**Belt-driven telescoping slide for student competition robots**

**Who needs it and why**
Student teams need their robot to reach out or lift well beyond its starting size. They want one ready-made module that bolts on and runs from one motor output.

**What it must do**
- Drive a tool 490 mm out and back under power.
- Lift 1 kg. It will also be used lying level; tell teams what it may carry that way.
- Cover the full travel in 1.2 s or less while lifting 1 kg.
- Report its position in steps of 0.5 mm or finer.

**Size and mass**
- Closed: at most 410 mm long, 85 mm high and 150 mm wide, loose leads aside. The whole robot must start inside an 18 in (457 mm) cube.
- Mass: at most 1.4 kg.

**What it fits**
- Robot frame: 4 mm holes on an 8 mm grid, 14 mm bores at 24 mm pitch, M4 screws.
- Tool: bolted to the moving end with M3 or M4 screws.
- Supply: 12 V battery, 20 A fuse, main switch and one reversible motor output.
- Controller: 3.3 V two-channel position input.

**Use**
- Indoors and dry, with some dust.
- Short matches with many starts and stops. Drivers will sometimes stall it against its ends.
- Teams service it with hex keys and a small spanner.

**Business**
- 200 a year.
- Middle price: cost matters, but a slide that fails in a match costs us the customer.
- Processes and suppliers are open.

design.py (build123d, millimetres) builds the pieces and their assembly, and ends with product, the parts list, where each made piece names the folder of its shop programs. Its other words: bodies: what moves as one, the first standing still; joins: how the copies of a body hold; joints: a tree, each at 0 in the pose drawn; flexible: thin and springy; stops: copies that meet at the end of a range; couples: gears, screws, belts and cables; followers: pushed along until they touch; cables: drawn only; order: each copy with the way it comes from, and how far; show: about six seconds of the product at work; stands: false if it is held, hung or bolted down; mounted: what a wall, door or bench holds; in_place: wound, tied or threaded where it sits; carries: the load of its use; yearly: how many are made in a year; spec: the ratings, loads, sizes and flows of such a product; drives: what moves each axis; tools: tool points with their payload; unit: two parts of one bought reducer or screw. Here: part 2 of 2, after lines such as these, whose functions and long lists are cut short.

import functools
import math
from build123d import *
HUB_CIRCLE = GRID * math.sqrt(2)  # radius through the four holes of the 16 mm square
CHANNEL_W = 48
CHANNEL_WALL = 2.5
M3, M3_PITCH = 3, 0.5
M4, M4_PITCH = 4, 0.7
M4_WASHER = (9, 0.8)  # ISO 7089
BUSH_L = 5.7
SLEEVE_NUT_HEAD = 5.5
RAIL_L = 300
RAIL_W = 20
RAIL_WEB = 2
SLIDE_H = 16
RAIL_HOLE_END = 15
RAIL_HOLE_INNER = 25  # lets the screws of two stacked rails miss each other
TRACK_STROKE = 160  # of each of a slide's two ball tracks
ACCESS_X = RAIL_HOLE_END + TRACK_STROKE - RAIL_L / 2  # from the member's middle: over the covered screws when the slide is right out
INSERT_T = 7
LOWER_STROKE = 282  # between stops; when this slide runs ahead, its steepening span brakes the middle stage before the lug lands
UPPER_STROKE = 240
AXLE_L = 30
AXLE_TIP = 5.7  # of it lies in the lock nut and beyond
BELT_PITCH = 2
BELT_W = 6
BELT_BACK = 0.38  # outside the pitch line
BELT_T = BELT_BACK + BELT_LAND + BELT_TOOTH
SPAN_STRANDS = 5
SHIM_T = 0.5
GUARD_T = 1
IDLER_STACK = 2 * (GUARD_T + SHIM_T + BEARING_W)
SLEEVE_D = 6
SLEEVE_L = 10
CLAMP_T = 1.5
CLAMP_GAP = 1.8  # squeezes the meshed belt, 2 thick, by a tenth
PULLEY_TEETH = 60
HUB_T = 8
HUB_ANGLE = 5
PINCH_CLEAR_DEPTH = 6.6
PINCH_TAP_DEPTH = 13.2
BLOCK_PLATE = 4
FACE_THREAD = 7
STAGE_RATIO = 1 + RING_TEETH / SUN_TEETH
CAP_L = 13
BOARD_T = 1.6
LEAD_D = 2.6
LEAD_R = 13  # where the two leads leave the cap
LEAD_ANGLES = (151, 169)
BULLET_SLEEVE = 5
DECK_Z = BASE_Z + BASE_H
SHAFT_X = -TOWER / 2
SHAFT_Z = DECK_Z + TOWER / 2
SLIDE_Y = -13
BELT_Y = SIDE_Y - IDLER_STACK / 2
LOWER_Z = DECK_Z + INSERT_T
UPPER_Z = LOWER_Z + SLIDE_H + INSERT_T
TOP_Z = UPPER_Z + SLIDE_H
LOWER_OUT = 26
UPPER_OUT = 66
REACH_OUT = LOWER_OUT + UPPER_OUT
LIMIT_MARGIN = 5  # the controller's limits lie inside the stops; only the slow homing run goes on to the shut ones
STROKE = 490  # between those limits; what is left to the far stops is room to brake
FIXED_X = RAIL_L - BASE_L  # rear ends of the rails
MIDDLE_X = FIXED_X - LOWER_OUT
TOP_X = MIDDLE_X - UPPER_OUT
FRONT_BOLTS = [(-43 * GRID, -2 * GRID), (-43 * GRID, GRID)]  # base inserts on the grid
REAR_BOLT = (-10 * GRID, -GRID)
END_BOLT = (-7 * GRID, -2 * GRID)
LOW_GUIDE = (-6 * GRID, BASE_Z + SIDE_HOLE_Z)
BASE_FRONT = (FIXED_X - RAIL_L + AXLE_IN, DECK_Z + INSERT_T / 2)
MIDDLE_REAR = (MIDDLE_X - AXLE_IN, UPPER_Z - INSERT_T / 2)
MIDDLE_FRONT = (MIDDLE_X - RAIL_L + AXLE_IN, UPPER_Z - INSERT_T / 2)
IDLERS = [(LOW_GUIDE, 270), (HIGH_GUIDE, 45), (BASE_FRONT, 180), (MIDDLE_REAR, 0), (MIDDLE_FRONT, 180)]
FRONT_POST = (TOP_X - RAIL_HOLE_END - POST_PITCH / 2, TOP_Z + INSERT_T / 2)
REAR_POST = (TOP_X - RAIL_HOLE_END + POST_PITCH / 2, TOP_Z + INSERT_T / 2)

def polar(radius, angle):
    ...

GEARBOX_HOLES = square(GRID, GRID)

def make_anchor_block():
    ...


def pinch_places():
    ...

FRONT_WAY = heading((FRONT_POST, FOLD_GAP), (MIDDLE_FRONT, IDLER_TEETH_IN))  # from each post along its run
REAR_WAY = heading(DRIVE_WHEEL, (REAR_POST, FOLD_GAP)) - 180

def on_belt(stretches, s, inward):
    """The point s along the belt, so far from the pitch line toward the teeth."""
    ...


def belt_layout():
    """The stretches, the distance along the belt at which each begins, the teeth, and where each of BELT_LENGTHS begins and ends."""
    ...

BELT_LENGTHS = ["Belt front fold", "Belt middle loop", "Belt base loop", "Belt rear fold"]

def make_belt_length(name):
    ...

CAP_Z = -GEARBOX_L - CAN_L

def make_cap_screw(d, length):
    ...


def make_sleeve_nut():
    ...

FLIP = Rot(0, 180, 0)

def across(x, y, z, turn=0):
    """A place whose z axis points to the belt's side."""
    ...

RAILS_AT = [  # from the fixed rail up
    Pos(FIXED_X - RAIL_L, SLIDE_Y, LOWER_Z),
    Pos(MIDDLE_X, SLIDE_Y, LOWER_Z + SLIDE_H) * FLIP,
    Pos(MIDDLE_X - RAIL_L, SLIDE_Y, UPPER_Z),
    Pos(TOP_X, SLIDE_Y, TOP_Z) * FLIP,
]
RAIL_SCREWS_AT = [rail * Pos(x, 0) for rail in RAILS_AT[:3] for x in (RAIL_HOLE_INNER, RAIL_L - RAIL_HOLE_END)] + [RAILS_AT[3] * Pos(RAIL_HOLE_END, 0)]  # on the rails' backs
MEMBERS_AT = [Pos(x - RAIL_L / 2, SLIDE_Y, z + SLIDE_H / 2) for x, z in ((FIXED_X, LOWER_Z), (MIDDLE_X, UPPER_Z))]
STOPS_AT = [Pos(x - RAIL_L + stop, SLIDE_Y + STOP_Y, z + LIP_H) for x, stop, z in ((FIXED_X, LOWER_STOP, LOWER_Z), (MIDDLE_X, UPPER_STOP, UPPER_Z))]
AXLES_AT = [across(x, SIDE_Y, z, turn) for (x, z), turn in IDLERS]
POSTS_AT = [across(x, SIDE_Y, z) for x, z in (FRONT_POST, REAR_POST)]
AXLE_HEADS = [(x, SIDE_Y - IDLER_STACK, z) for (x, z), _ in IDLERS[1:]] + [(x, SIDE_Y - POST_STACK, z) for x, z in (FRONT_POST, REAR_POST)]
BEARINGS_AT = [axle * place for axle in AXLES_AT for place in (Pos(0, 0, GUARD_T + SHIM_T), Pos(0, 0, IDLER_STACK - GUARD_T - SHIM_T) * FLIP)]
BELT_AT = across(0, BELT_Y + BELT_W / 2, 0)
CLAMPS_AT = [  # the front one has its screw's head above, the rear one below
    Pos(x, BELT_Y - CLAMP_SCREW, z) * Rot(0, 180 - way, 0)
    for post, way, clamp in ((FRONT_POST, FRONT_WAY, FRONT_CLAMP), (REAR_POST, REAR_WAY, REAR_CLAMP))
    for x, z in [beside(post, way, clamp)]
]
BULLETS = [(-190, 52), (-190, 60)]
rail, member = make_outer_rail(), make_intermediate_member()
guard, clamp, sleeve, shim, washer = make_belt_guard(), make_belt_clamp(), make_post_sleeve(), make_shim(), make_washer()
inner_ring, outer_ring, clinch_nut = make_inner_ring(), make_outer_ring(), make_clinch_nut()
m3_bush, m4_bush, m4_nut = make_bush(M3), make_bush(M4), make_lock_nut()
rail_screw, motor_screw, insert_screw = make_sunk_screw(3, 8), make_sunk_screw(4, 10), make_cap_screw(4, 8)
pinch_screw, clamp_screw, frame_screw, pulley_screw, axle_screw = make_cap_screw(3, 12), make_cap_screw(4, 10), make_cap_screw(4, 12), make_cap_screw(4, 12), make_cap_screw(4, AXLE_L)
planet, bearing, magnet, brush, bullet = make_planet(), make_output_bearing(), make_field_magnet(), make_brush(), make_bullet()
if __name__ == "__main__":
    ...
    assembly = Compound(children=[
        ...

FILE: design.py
        Pos(TOP_X, SLIDE_Y, TOP_Z + INSERT_T) * FLIP * make_anchor_block(),  # Anchor block-1
        *[Pos(x, y, DECK_Z) * FLIP * m4_bush for x, y in (*FRONT_BOLTS, REAR_BOLT)],  # Base bush
        *[Pos(x, y, DECK_Z - CHANNEL_WALL) * FLIP * insert_screw for x, y in (*FRONT_BOLTS, REAR_BOLT)],  # Insert screw
        Pos(*END_BOLT, LOWER_Z) * make_cap_screw(4, 16),  # End screw-1
        Pos(*END_BOLT, DECK_Z - CHANNEL_WALL) * FLIP * m4_nut,  # Insert nut-1
        *[place * rail for place in RAILS_AT],  # Outer rail
        *[place * member for place in MEMBERS_AT],  # Intermediate member
        *[place * Pos(0, 0, RAIL_WEB) * rail_screw for place in RAIL_SCREWS_AT],  # Rail screw
        *[place * m3_bush for place in RAIL_SCREWS_AT[:-1]],  # Rail bush
        RAIL_SCREWS_AT[-1] * Pos(0, 0, -INSERT_T) * FLIP * make_sleeve_nut(),  # Sleeve nut-1
        *[place * m4_bush for place in STOPS_AT],  # Stop bush
        *[place * insert_screw for place in STOPS_AT],  # Stop screw
        *[place * guard for place in AXLES_AT],  # Belt guard
        *[place * Pos(0, 0, z) * shim for place in AXLES_AT for z in (GUARD_T, IDLER_STACK - GUARD_T - SHIM_T)],  # Shim
        *[AXLES_AT[0] * Pos(0, 0, -k * SHIM_T) * shim for k in (2, 1)],  # Shim
        *[place * inner_ring for place in BEARINGS_AT],  # Idler inner ring
        *[place * outer_ring for place in BEARINGS_AT],  # Idler outer ring
        AXLES_AT[0] * Pos(0, 0, IDLER_STACK) * make_cap_screw(4, 20),  # Guide screw-1
        across(LOW_GUIDE[0], CHANNEL_WALL - CHANNEL_W / 2, LOW_GUIDE[1]) * FLIP * m4_nut,  # Guide nut-1
        *[across(x, y, z) * axle_screw for x, y, z in AXLE_HEADS],  # Axle screw
        *[across(x, y + AXLE_L - AXLE_TIP, z) * FLIP * m4_nut for x, y, z in AXLE_HEADS],  # Axle nut
        *[place * washer for place in POSTS_AT],  # Post washer
        *[place * Pos(0, 0, M4_WASHER[1]) * sleeve for place in POSTS_AT],  # Post sleeve
        BELT_AT * make_belt_length("Belt front fold"),  # Belt front fold-1
        BELT_AT * make_belt_length("Belt middle loop"),  # Belt middle loop-1
        BELT_AT * make_belt_length("Belt base loop"),  # Belt base loop-1
        BELT_AT * make_belt_length("Belt rear fold"),  # Belt rear fold-1
        *[place * clamp for place in CLAMPS_AT],  # Belt clamp
        *[place * Pos(0, 0, CLAMP_GAP / 2 + CLAMP_T) * clamp_screw for place in CLAMPS_AT],  # Clamp screw
        *[place * Pos(0, 0, -CLAMP_GAP / 2 - CLAMP_T) * FLIP * clinch_nut for place in CLAMPS_AT],  # Clamp nut
        *[Pos(x, y, BULLET_SLEEVE / 2) * Rot(0, 90, 0) * bullet for x, y in BULLETS],  # Bullet plug
    ])


def copies(name, *numbers):
    return [f"{name}-{n}" for n in numbers]


def put(way, travel, *names):
    return {"put": list(names), "from": way, "travel": travel}


FRONT, REAR, NEAR, FAR, ABOVE, BELOW = [-1, 0, 0], [1, 0, 0], [0, -1, 0], [0, 1, 0], [0, 0, 1], [0, 0, -1]


def idler_group(n):
    x, z = polar(-1, IDLERS[n - 1][1])
    mouth = [round(x), 0, round(z)]
    return {"group": f"idler {n}", "steps": [
        {"put": [f"Belt guard-{n}"]},
        put(mouth, 15, *copies("Shim", 2 * n - 1, 2 * n)),
        *[put(mouth, 15, f"Idler inner ring-{k}", f"Idler outer ring-{k}") for k in (2 * n - 1, 2 * n)],
        put(NEAR, 35, f"Axle screw-{n - 1}" if n > 1 else "Guide screw-1"),
        *[put(FAR, 15, f"Shim-{k}") for k in (12, 11) if n == 1],
    ]}


def insert_group(name, flat_face, idler, above, below):
    """Its bushes are melted in first. The lock nut goes into its window with the flat face up, and the idler's screw holds it before the insert is moved."""
    return {"group": name, "steps": [
        {"put": [f"{name}-1"]},
        put(ABOVE, 15, *above),
        put(BELOW, 15, *below),
        put(flat_face, 15, f"Axle nut-{idler - 1}"),
        put(NEAR, 35, f"@idler {idler}"),
    ]}


def opened(step, *shifts):
    """A step for which a slide is drawn out: each shift is a distance along x and the copies that it moves."""
    return {**step, "aside": {copy: [x, 0, 0] for x, names in shifts for copy in names}}


def idler_parts(n):
    return [f"Belt guard-{n}", *copies("Shim", 2 * n - 1, 2 * n), *copies("Idler inner ring", 2 * n - 1, 2 * n), f"Axle screw-{n - 1}", f"Axle nut-{n - 1}"]


def slide(name, body, at, stroke, out):
    return {"name": name, "type": "slide", "on": "base", "moves": body, "at": at, "axis": FRONT, "range": [-out, stroke - out]}


def pushed(joint, *between):
    return {"joint": joint, "between": list(between), "pushed": True}


def made(folder, material, finish, **more):
    return {"folder": folder, "material": material, "finish": finish, **more}


def tapped(d, pitch, start, end):
    return {"male": False, "d": d, "pitch": pitch, "from": list(start), "to": list(end)}


def motor_part(material, finish, grams, **more):
    return {"bought": "planetary gear motor 36 mm, 12 V, 13.7:1, 435 rpm, 1.8 N m and 9.2 A at stall, with encoder", "material": material, "finish": finish, "grams": grams, **more}


def lead(colour, angle, shift, bullet):
    """A motor lead: from its terminal on the encoder board, out of the cap, down to the floor behind the base, and into its plug."""
    x, z = polar(LEAD_R, angle)
    return {"d": LEAD_D, "finish": colour, "through": [
        *[["base", [SHAFT_X + x, BLOCK_PLATE - CHANNEL_W / 2 - CAP_Z + y, SHAFT_Z + z], [0, 1, 0]] for y in (BOARD_T, CAP_L)],
        ["base", [-56, 101, 44 - shift], [-1, 0.1, -0.2]],
        ["base", [-92, 106 - shift, 30], [-1, 0.1, -0.2]],
        ["base", [-150, 108 - shift, 25], [-1, 0, -0.2]],
        ["base", [-222 + shift, 84, 6], [0, -1, -0.2]],
        ["base", [*bullet, BULLET_SLEEVE / 2], [1, 0, 0]],
    ]}


def belt_span(n, *bodies):
    """The taut span after the belt's nth length, from one body to the next."""
    stretches, _, _, ends = belt_layout()
    a, b = [on_belt(stretches, s, BELT_T / 2 - BELT_BACK) for s in ends[2 * n - 1:2 * n + 1]]
    way = [b[0] - a[0], 0, b[1] - a[1]]
    strands = [BELT_Y + (k / (SPAN_STRANDS - 1) - 0.5) * (BELT_W - BELT_T) for k in range(SPAN_STRANDS)]
    return [{"d": BELT_T, "finish": "black rubber", "through": [[body, [x, y, z], way] for body, (x, z) in zip(bodies, (a, b))]} for y in strands]


GEARMOTOR = ["Gearbox case-1", *copies("Output bearing", 1, 2), "Output shaft-1", "First carrier-1", *copies("Planet", *range(1, 7)), "Motor can-1",
             *copies("Field magnet", 1, 2), *copies("Brush", 1, 2), "Armature-1", "Encoder board-1", "Encoder cap-1"]
ANODISED, PRINTED, PLATED = "aluminium", "black plastic", "zinc steel"
IDLER_BEARING = "flanged ball bearing MF104ZZ, 4 x 10 x 4"
RATED_TORQUE = 0.45
SLIDE = {"bought": f"telescopic ball slide, aluminium, three members, {RAIL_W} x {SLIDE_H} x {RAIL_L}, opens {2 * TRACK_STROKE} (MISUMI SAR330)", "material": "aluminium 6063-T6", "finish": ANODISED}
LOWER_RAIL_PARTS = ["Outer rail-2", "Front middle insert-1", "Rear middle insert-1", *copies("Rail screw", 3, 4), *copies("Rail bush", 3, 4, 5, 6), "Stop bush-2", *idler_parts(4), *idler_parts(5)]
TOP_RAIL_PARTS = ["Outer rail-4", "Anchor block-1", "Rail screw-7", "Sleeve nut-1", *copies("Axle screw", 5, 6), *copies("Axle nut", 5, 6), *copies("Post washer", 1, 2), *copies("Post sleeve", 1, 2)]
INNER_ACCESS = RAIL_L / 2 + ACCESS_X - RAIL_HOLE_INNER  # a track's opening at which an access hole stands over its rail's inner screw
# The belt is its own spring. It is set to 18 N when shut, by moving a fold one tooth at a time, so that neither run goes slack under the payload.
# At full reach the slanting spans stretch it by 5 mm, to 85 N at most. The stalled motor pulls one run harder than the other, and an idler bears two runs.
BELT_PULL = 95
TIGHT_RUN = 155  # stalled on the far stops, with the stretch
IDLER_PULL = 2 * TIGHT_RUN
MM_PER_DEGREE = PULLEY_TEETH * BELT_PITCH / 360
SHAFT = {"at": [SHAFT_X, BELT_Y, SHAFT_Z], "axis": NEAR}
LOWER_AT = [FIXED_X - RAIL_L / 2, SLIDE_Y, LOWER_Z + SLIDE_H / 2]
UPPER_AT = [MIDDLE_X - RAIL_L / 2, SLIDE_Y, UPPER_Z + SLIDE_H / 2]

product = {
    "name": "Belt-driven telescoping slide",
    "yearly": 200,
    "pieces": {
        "Base channel": made("base_channel", "aluminium 6063-T6", ANODISED),
        "Motor channel": made("motor_channel", "aluminium 6063-T6", ANODISED),
        "Motor block": made("motor_block", "aluminium 6061-T6", ANODISED),
        "Outer rail": {**SLIDE, "grams": 53},
        "Intermediate member": {**SLIDE, "grams": 88},  # with the retainers and balls
        "Front base insert": made("front_base_insert", "PETG", PRINTED),
        "Rear base insert": made("rear_base_insert", "PETG", PRINTED),
        "Front middle insert": made("front_middle_insert", "PETG", PRINTED),
        "Rear middle insert": made("rear_middle_insert", "PETG", PRINTED),
        "Anchor block": made("anchor_block", "PETG", PRINTED),
        "Pulley": {"bought": f"moulded hub-mount timing pulley, round-tooth 2 mm, {PULLEY_TEETH} teeth, 6 mm belt, 14 seat", "material": "PA6-GF30", "finish": "black plastic", "grams": 11},
        "Hub": {"bought": "clamping hub 32 mm for an 8 mm rounded hexagon shaft, four M4 on a 16 square", "material": "aluminium 6061-T6", "finish": ANODISED, "grams": 12, "threads": [
            *[tapped(M4, M4_PITCH, (*polar(HUB_CIRCLE, angle), 0), (*polar(HUB_CIRCLE, angle), HUB_T)) for angle in range(0, 360, 90)],
            *[tapped(M3, M3_PITCH, *[(place * Pos(0, 0, -depth)).position for depth in (PINCH_CLEAR_DEPTH, PINCH_TAP_DEPTH)]) for place in pinch_places()]]},
        "Belt guard": made("belt_guard", "steel DC01", PLATED),
        "Belt clamp": made("belt_clamp", "steel DC01", PLATED),
        "Post sleeve": {"bought": f"aluminium round spacer M4 x {SLEEVE_L}, plain, outside {SLEEVE_D}", "material": "aluminium 6061-T6", "finish": ANODISED, "grams": 0.4},
        "Post washer": {"bought": "ISO7089 M4", "finish": "blackened steel"},
        **{name: {"bought": "timing belt round-tooth 2 mm, 6 wide, open, 1430 long", "material": "rubber", "finish": "black rubber", "grams": round(0.0075 * (b - a), 1), "flexible": True}
           for name, a, b in zip(BELT_LENGTHS, belt_layout()[3][::2], belt_layout()[3][1::2])},
        "Gearbox case": motor_part("steel", "steel", 130, threads=[tapped(M4, M4_PITCH, (x, y, 0), (x, y, -FACE_THREAD)) for x, y in GEARBOX_HOLES]),
        "Output bearing": motor_part("steel", "steel", 3.5),
        "Output shaft": motor_part("steel", "steel", 25),
        "First carrier": motor_part("steel", "steel", 17),
        "Planet": motor_part("steel", "steel", 2.5),
        "Motor can": motor_part("steel", "zinc steel", 95),
        "Field magnet": motor_part("ferrite", "dark grey paint", 22),
        "Brush": motor_part("carbon", "dark grey paint", 1),
        "Armature": motor_part("copper", "copper", 100),
        "Encoder board": motor_part("FR4", "green plastic", 3),
        "Encoder cap": motor_part("ABS", "black plastic", 4),
        "Bullet plug": {"bought": "bullet plug 3.5 mm, insulated, 20 A", "material": "brass", "finish": "brass", "grams": 1},
        "Idler inner ring": {"bought": IDLER_BEARING, "material": "steel", "finish": "steel", "grams": 0.4},
        "Idler outer ring": {"bought": IDLER_BEARING, "material": "steel", "finish": "steel", "grams": 1.1},
        "Shim": {"bought": "shim ring 4 x 8 x 0.5, steel, DIN 988", "material": "steel strip, cold rolled", "finish": "steel", "grams": 0.15},
        "Rail bush": {"bought": f"INSERT M3x{BUSH_L}"},
        "Base bush": {"bought": f"INSERT M4x{BUSH_L}"},
        "Stop bush": {"bought": f"INSERT M4x{BUSH_L}"},
        "Sleeve nut": {"bought": f"knurled heat-set sleeve nut M3 x {BUSH_L}, countersunk head {SLEEVE_NUT_HEAD}", "material": "brass", "finish": "chrome", "grams": 0.3,
                       "threads": [tapped(M3, M3_PITCH, (0, 0, 0), (0, 0, -BUSH_L))]},
        # Socket screws are class 12.9, countersunk ones 10.9. Those without a lock nut go in with medium thread locker; those in printed pieces take 0.3 N m.
        "Frame screw": {"bought": "ISO4762 M4x12", "finish": PLATED},
        "Motor screw": {"bought": "ISO10642 M4x10", "finish": PLATED},
        "Pulley screw": {"bought": "ISO4762 M4x12", "finish": PLATED},
        "Pinch screw": {"bought": "ISO4762 M3x12", "finish": PLATED},
        "Insert screw": {"bought": "ISO4762 M4x8", "finish": PLATED},
        "Stop screw": {"bought": "ISO4762 M4x8", "finish": PLATED},
        "End screw": {"bought": "ISO4762 M4x16", "finish": PLATED},
        "Insert nut": {"bought": "ISO10511 M4"},
        "Rail screw": {"bought": "ISO10642 M3x8"},
        "Guide screw": {"bought": "ISO4762 M4x20", "finish": PLATED},
        "Guide nut": {"bought": "ISO10511 M4"},
        "Axle screw": {"bought": f"ISO4762 M4x{AXLE_L}", "finish": PLATED},
        "Axle nut": {"bought": "ISO10511 M4"},
        "Clamp screw": {"bought": "ISO4762 M4x10", "finish": PLATED},
        "Clamp nut": {"bought": "CLINCH M4"},
    },
    "bodies": {
        "base": ["Base channel-1"],
        "pulley": ["Output shaft-1", *copies("Planet", 1, 2, 3), "Pulley-1", "Hub-1", *copies("Pulley screw", 1, 2, 3, 4), *copies("Pinch screw", 1, 2)],
        "first carrier": ["First carrier-1", *copies("Planet", 4, 5, 6)],
        "armature": ["Armature-1"],
        "lower member": ["Intermediate member-1"],
        "middle stage": [*LOWER_RAIL_PARTS, "Outer rail-3", *copies("Rail screw", 5, 6), "Stop screw-2", "Belt middle loop-1"],
        "upper member": ["Intermediate member-2"],
        "top stage": [*TOP_RAIL_PARTS, *[copy for name in ("Belt clamp", "Clamp screw", "Clamp nut") for copy in copies(name, 1, 2)], "Belt front fold-1", "Belt rear fold-1"],
        **{f"idler {n}": copies("Idler outer ring", 2 * n - 1, 2 * n) for n in range(1, 6)},
    },
    "joins": [
        ["Hub-1", "Output shaft-1", "clamp"],
        ["Belt clamp-1", "Belt front fold-1", "clamp"],
        ["Belt clamp-2", "Belt rear fold-1", "clamp"],
        *[[f"Rail bush-{n}", f"{name} insert-1", "press"] for n, name in enumerate(("Front base", "Rear base", "Rear middle", "Front middle", "Front middle", "Rear middle"), 1)],
        *[[f"Base bush-{n}", f"{name} base insert-1", "press"] for n, name in enumerate(("Front", "Front", "Rear"), 1)],
        *[[f"Stop bush-{n}", f"Front {name} insert-1", "press"] for n, name in enumerate(("base", "middle"), 1)],
        ["Sleeve nut-1", "Anchor block-1", "press"],
        *[[f"Clamp nut-{n}", f"Belt clamp-{n}", "press"] for n in (1, 2)],
    ],
    # The belt sets only the top stage's reach. Nothing shares it out: each member below stays until the one above takes it along.
    # Each runs on the one below it, but as the belt fixes the sum of their openings, all are measured from the base
    "joints": [
        {"name": "pulley", "type": "hinge", "on": "base", "moves": "pulley", **SHAFT, "range": [(LIMIT_MARGIN - REACH_OUT) / MM_PER_DEGREE, (LIMIT_MARGIN + STROKE - REACH_OUT) / MM_PER_DEGREE]},
        slide("reach", "top stage", UPPER_AT, LOWER_STROKE + UPPER_STROKE, REACH_OUT),
        slide("upper member", "upper member", UPPER_AT, LOWER_STROKE + TRACK_STROKE, LOWER_OUT),
        slide("lower slide", "middle stage", LOWER_AT, LOWER_STROKE, LOWER_OUT),
        slide("lower member", "lower member", LOWER_AT, TRACK_STROKE, 0),
        {"name": "first carrier", "type": "hinge", "on": "base", "moves": "first carrier", **SHAFT},
        {"name": "armature", "type": "hinge", "on": "base", "moves": "armature", **SHAFT},
        *[{"name": f"idler {n}", "type": "hinge", "on": "base" if n < 4 else "middle stage", "moves": f"idler {n}", "at": [x, BELT_Y, z], "axis": NEAR} for n, ((x, z), _) in enumerate(IDLERS, 1)],
    ],
    # A lug and a stop screw end each slide's stroke; the upper pair takes the middle stage along. Shut, each slide lies on its own stops.
    "stops": [{"joint": "lower slide", "at": LOWER_STROKE - LOWER_OUT, "between": ["Rear middle insert-1", "Stop screw-1"]}],
    "couples": [
        {"follows": "reach", "drive": "pulley", "ratio": MM_PER_DEGREE, "between": ["Belt clamp-2", "Pulley-1"], "belt": "Belt base loop-1"},
        {"follows": "first carrier", "drive": "pulley", "ratio": STAGE_RATIO, "between": ["First carrier-1", "Output shaft-1"], "unit": True},
        {"follows": "armature", "drive": "first carrier", "ratio": STAGE_RATIO, "between": ["Armature-1", "First carrier-1"], "unit": True},
    ],
    "followers": [
        pushed("upper member", "Intermediate member-2", "Outer rail-4"),
        pushed("lower slide", "Stop screw-2", "Anchor block-1"),
        pushed("lower slide", "Outer rail-3", "Intermediate member-2"),
        pushed("lower member", "Intermediate member-1", "Outer rail-2"),
    ],
    # Rated is a quarter of the stall torque, and speed is without load. Lifting the payload and the stages, 14 N on the belt, takes 0.27 N m,
    # and up to 0.41 N m at full reach, where the stretched belt pulls the stages back.
    "drives": [{"joint": "pulley", "by": ["Gearbox case-1", "Output shaft-1"], "rated": RATED_TORQUE, "peak": 1.8, "speed": 435 * 6, "brake": False}],
    "tools": [{"on": "Outer rail-4", "at": [TOP_X - RAIL_L + RAIL_HOLE_END, SLIDE_Y, TOP_Z], "payload_kg": 1}],
    # 12 V: the host robot's battery, 20 A fuse and main switch, which cuts the drive. Its H-bridge feeds the motor through the two 1.3 mm2 leads
    #   and the 20 A bullet plugs: 0.25 A idle, 9.2 A at stall. There is no brake. The bridge holds a load by current, and on the stop command
    #   shorts the motor, so that the payload sinks at 0.13 m/s. With the main switch off it runs down freely: a lift is lowered first.
    # 3.3 V, 20 mA: the host's controller feeds the encoder and reads its two channels through the socket in the cap, by its own four-way lead.
    #   The slide is homed on its shut stops and limited by that count; it has no other sensor.
    "cables": [
        lead("black rubber", LEAD_ANGLES[0], -1.5, BULLETS[1]), lead("red plastic", LEAD_ANGLES[1], 1.5, BULLETS[0]),
        *belt_span(1, "top stage", "middle stage"), *belt_span(2, "middle stage", "base"), *belt_span(3, "base", "top stage"),
    ],
    "order": [
        {"put": ["Base channel-1"]},
        *[idler_group(n) for n in range(1, 6)],
        insert_group("Front base insert", BELOW, 3, ["Rail bush-1", "Stop bush-1"], copies("Base bush", 1, 2)),
        insert_group("Rear base insert", BELOW, 2, ["Rail bush-2"], ["Base bush-3"]),
        insert_group("Front middle insert", ABOVE, 5, ["Rail bush-5", "Stop bush-2"], ["Rail bush-4"]),
        insert_group("Rear middle insert", ABOVE, 4, ["Rail bush-6"], ["Rail bush-3"]),
        {"group": "anchor", "steps": [
            {"put": ["Anchor block-1"]},
            put(ABOVE, 15, "Sleeve nut-1", *copies("Axle nut", 5, 6)),
            put(NEAR, 10, *copies("Post washer", 1, 2)),
            put(NEAR, 20, *copies("Post sleeve", 1, 2)),
            put(NEAR, 35, *copies("Axle screw", 5, 6)),
        ]},
        put(ABOVE, 30, "@Front base insert"),
        put(ABOVE, 30, "@Rear base insert"),
        put(BELOW, 20, *copies("Insert screw", 1, 2, 3)),
        put(ABOVE, 25, "End screw-1"),
        put(BELOW, 15, "Insert nut-1"),
        # Each slide stays whole. It is drawn out for its screws, and the covered ones go in through the member's access holes.
        # For that it opens beyond its working stroke, so its stop screw goes in afterwards.
        {"group": "lower slide", "steps": [
            {"put": ["Outer rail-1", "Intermediate member-1", "Outer rail-2"]},
            put(ABOVE, 20, "@Front middle insert"),
            put(ABOVE, 20, "@Rear middle insert"),
            opened(put(BELOW, 25, *copies("Rail screw", 3, 4)), (INNER_ACCESS - LOWER_OUT, ["Intermediate member-1"]), (INNER_ACCESS + TRACK_STROKE - LOWER_OUT, ["Outer rail-1"])),
        ]},
        put(ABOVE, 30, "@lower slide"),
        opened(put(ABOVE, 35, *copies("Rail screw", 1, 2)), (-INNER_ACCESS, ["Intermediate member-1"]),
               (LOWER_OUT - INNER_ACCESS - TRACK_STROKE, LOWER_RAIL_PARTS + copies("Idler outer ring", 7, 8, 9, 10))),
        opened(put(ABOVE, 35, "Stop screw-1"), (LOWER_OUT - TRACK_STROKE, LOWER_RAIL_PARTS + copies("Idler outer ring", 7, 8, 9, 10))),
        {"group": "upper slide", "steps": [
            {"put": ["Outer rail-3", "Intermediate member-2", "Outer rail-4"]},
            put(ABOVE, 20, "@anchor"),
            opened(put(BELOW, 25, "Rail screw-7"), (TRACK_STROKE - UPPER_OUT, ["Intermediate member-2"]), (2 * TRACK_STROKE - UPPER_OUT, ["Outer rail-3"])),
        ]},
        put(ABOVE, 30, "@upper slide"),
        opened(put(ABOVE, 35, *copies("Rail screw", 5, 6)), (-INNER_ACCESS, ["Intermediate member-2"]), (UPPER_OUT - INNER_ACCESS - TRACK_STROKE, TOP_RAIL_PARTS)),
        put(ABOVE, 35, "Stop screw-2"),
        {"group": "motor", "steps": [{"put": GEARMOTOR}, put(NEAR, 40, "Motor block-1"), put(NEAR, 30, *copies("Motor screw", 1, 2, 3, 4))]},
        put(ABOVE, 60, "@motor"),
        put(BELOW, 20, *copies("Frame screw", 3, 4)),
        put(ABOVE, 60, "Motor channel-1"),
        put(ABOVE, 20, *copies("Frame screw", 1, 2)),
        {"group": "pulley", "steps": [
            {"put": ["Hub-1"]},
            put([polar(1, HUB_ANGLE)[0], 0, polar(1, HUB_ANGLE)[1]], 25, "Pinch screw-1"),
            put([polar(-1, HUB_ANGLE)[0], 0, polar(-1, HUB_ANGLE)[1]], 25, "Pinch screw-2"),
            put(FAR, 15, "Pulley-1"),
            put(FAR, 20, *copies("Pulley screw", 1, 2, 3, 4)),
        ]},
        put(NEAR, 30, "@pulley"),
        put(NEAR, 35, "@idler 1"),
        put(FAR, 10, "Guide nut-1"),
        *[step for n, way in ((1, BELOW), (2, ABOVE)) for step in ({"group": f"clamp {n}", "steps": [{"put": [f"Belt clamp-{n}"]}, put(way, 6, f"Clamp nut-{n}")]}, put(NEAR, 30, f"@clamp {n}"))],
        {"put": [f"{name}-1" for name in BELT_LENGTHS], "in_place": "threaded"},
        *[put([polar(1, way - 90)[0], 0, polar(1, way - 90)[1]], 12, f"Clamp screw-{n}") for n, way in ((1, FRONT_WAY), (2, REAR_WAY))],
        put(ABOVE, 10, *copies("Bullet plug", 1, 2)),
    ],
    "show": [{"move": {"pulley": 1205}, "seconds": 2.2}, {"move": {"pulley": -260}, "seconds": 2.6}, {"move": {"pulley": 0}, "seconds": 1}],
    # It is bolted into a host robot by the base channel's free holes. Belt and pulley have no cover of their own.
    "stands": False,
    "mounted": ["Base channel-1"],
    "carries": [{"on": ["Outer rail-4"], "newtons": 10}],
    "spec": {
        "grams": 1200,
        "volts": 12,
        "work": [{"drive": "pulley", "by": "motor", "out": "reach", "travel": STROKE, "newtons": 14, "rated": 1000 * RATED_TORQUE}],
        "loads": [
            *[{"on": f"Axle screw-{n}", "newtons": IDLER_PULL, "way": way, "at": [x, BELT_Y, z]} for n, way, (x, z) in ((2, REAR, BASE_FRONT), (3, FRONT, MIDDLE_REAR), (4, REAR, MIDDLE_FRONT))],
            *[{"on": f"Axle screw-{n}", "newtons": TIGHT_RUN, "way": way, "at": [x, BELT_Y, z]} for n, way, (x, z) in ((5, FRONT, FRONT_POST), (6, REAR, REAR_POST))],
            *[{"on": f"Stop screw-{n}", "newtons": BELT_PULL, "way": FRONT, "at": list((place * Pos(0, 0, M4 / 2)).position)} for n, place in enumerate(STOPS_AT, 1)],
        ],
    },
}
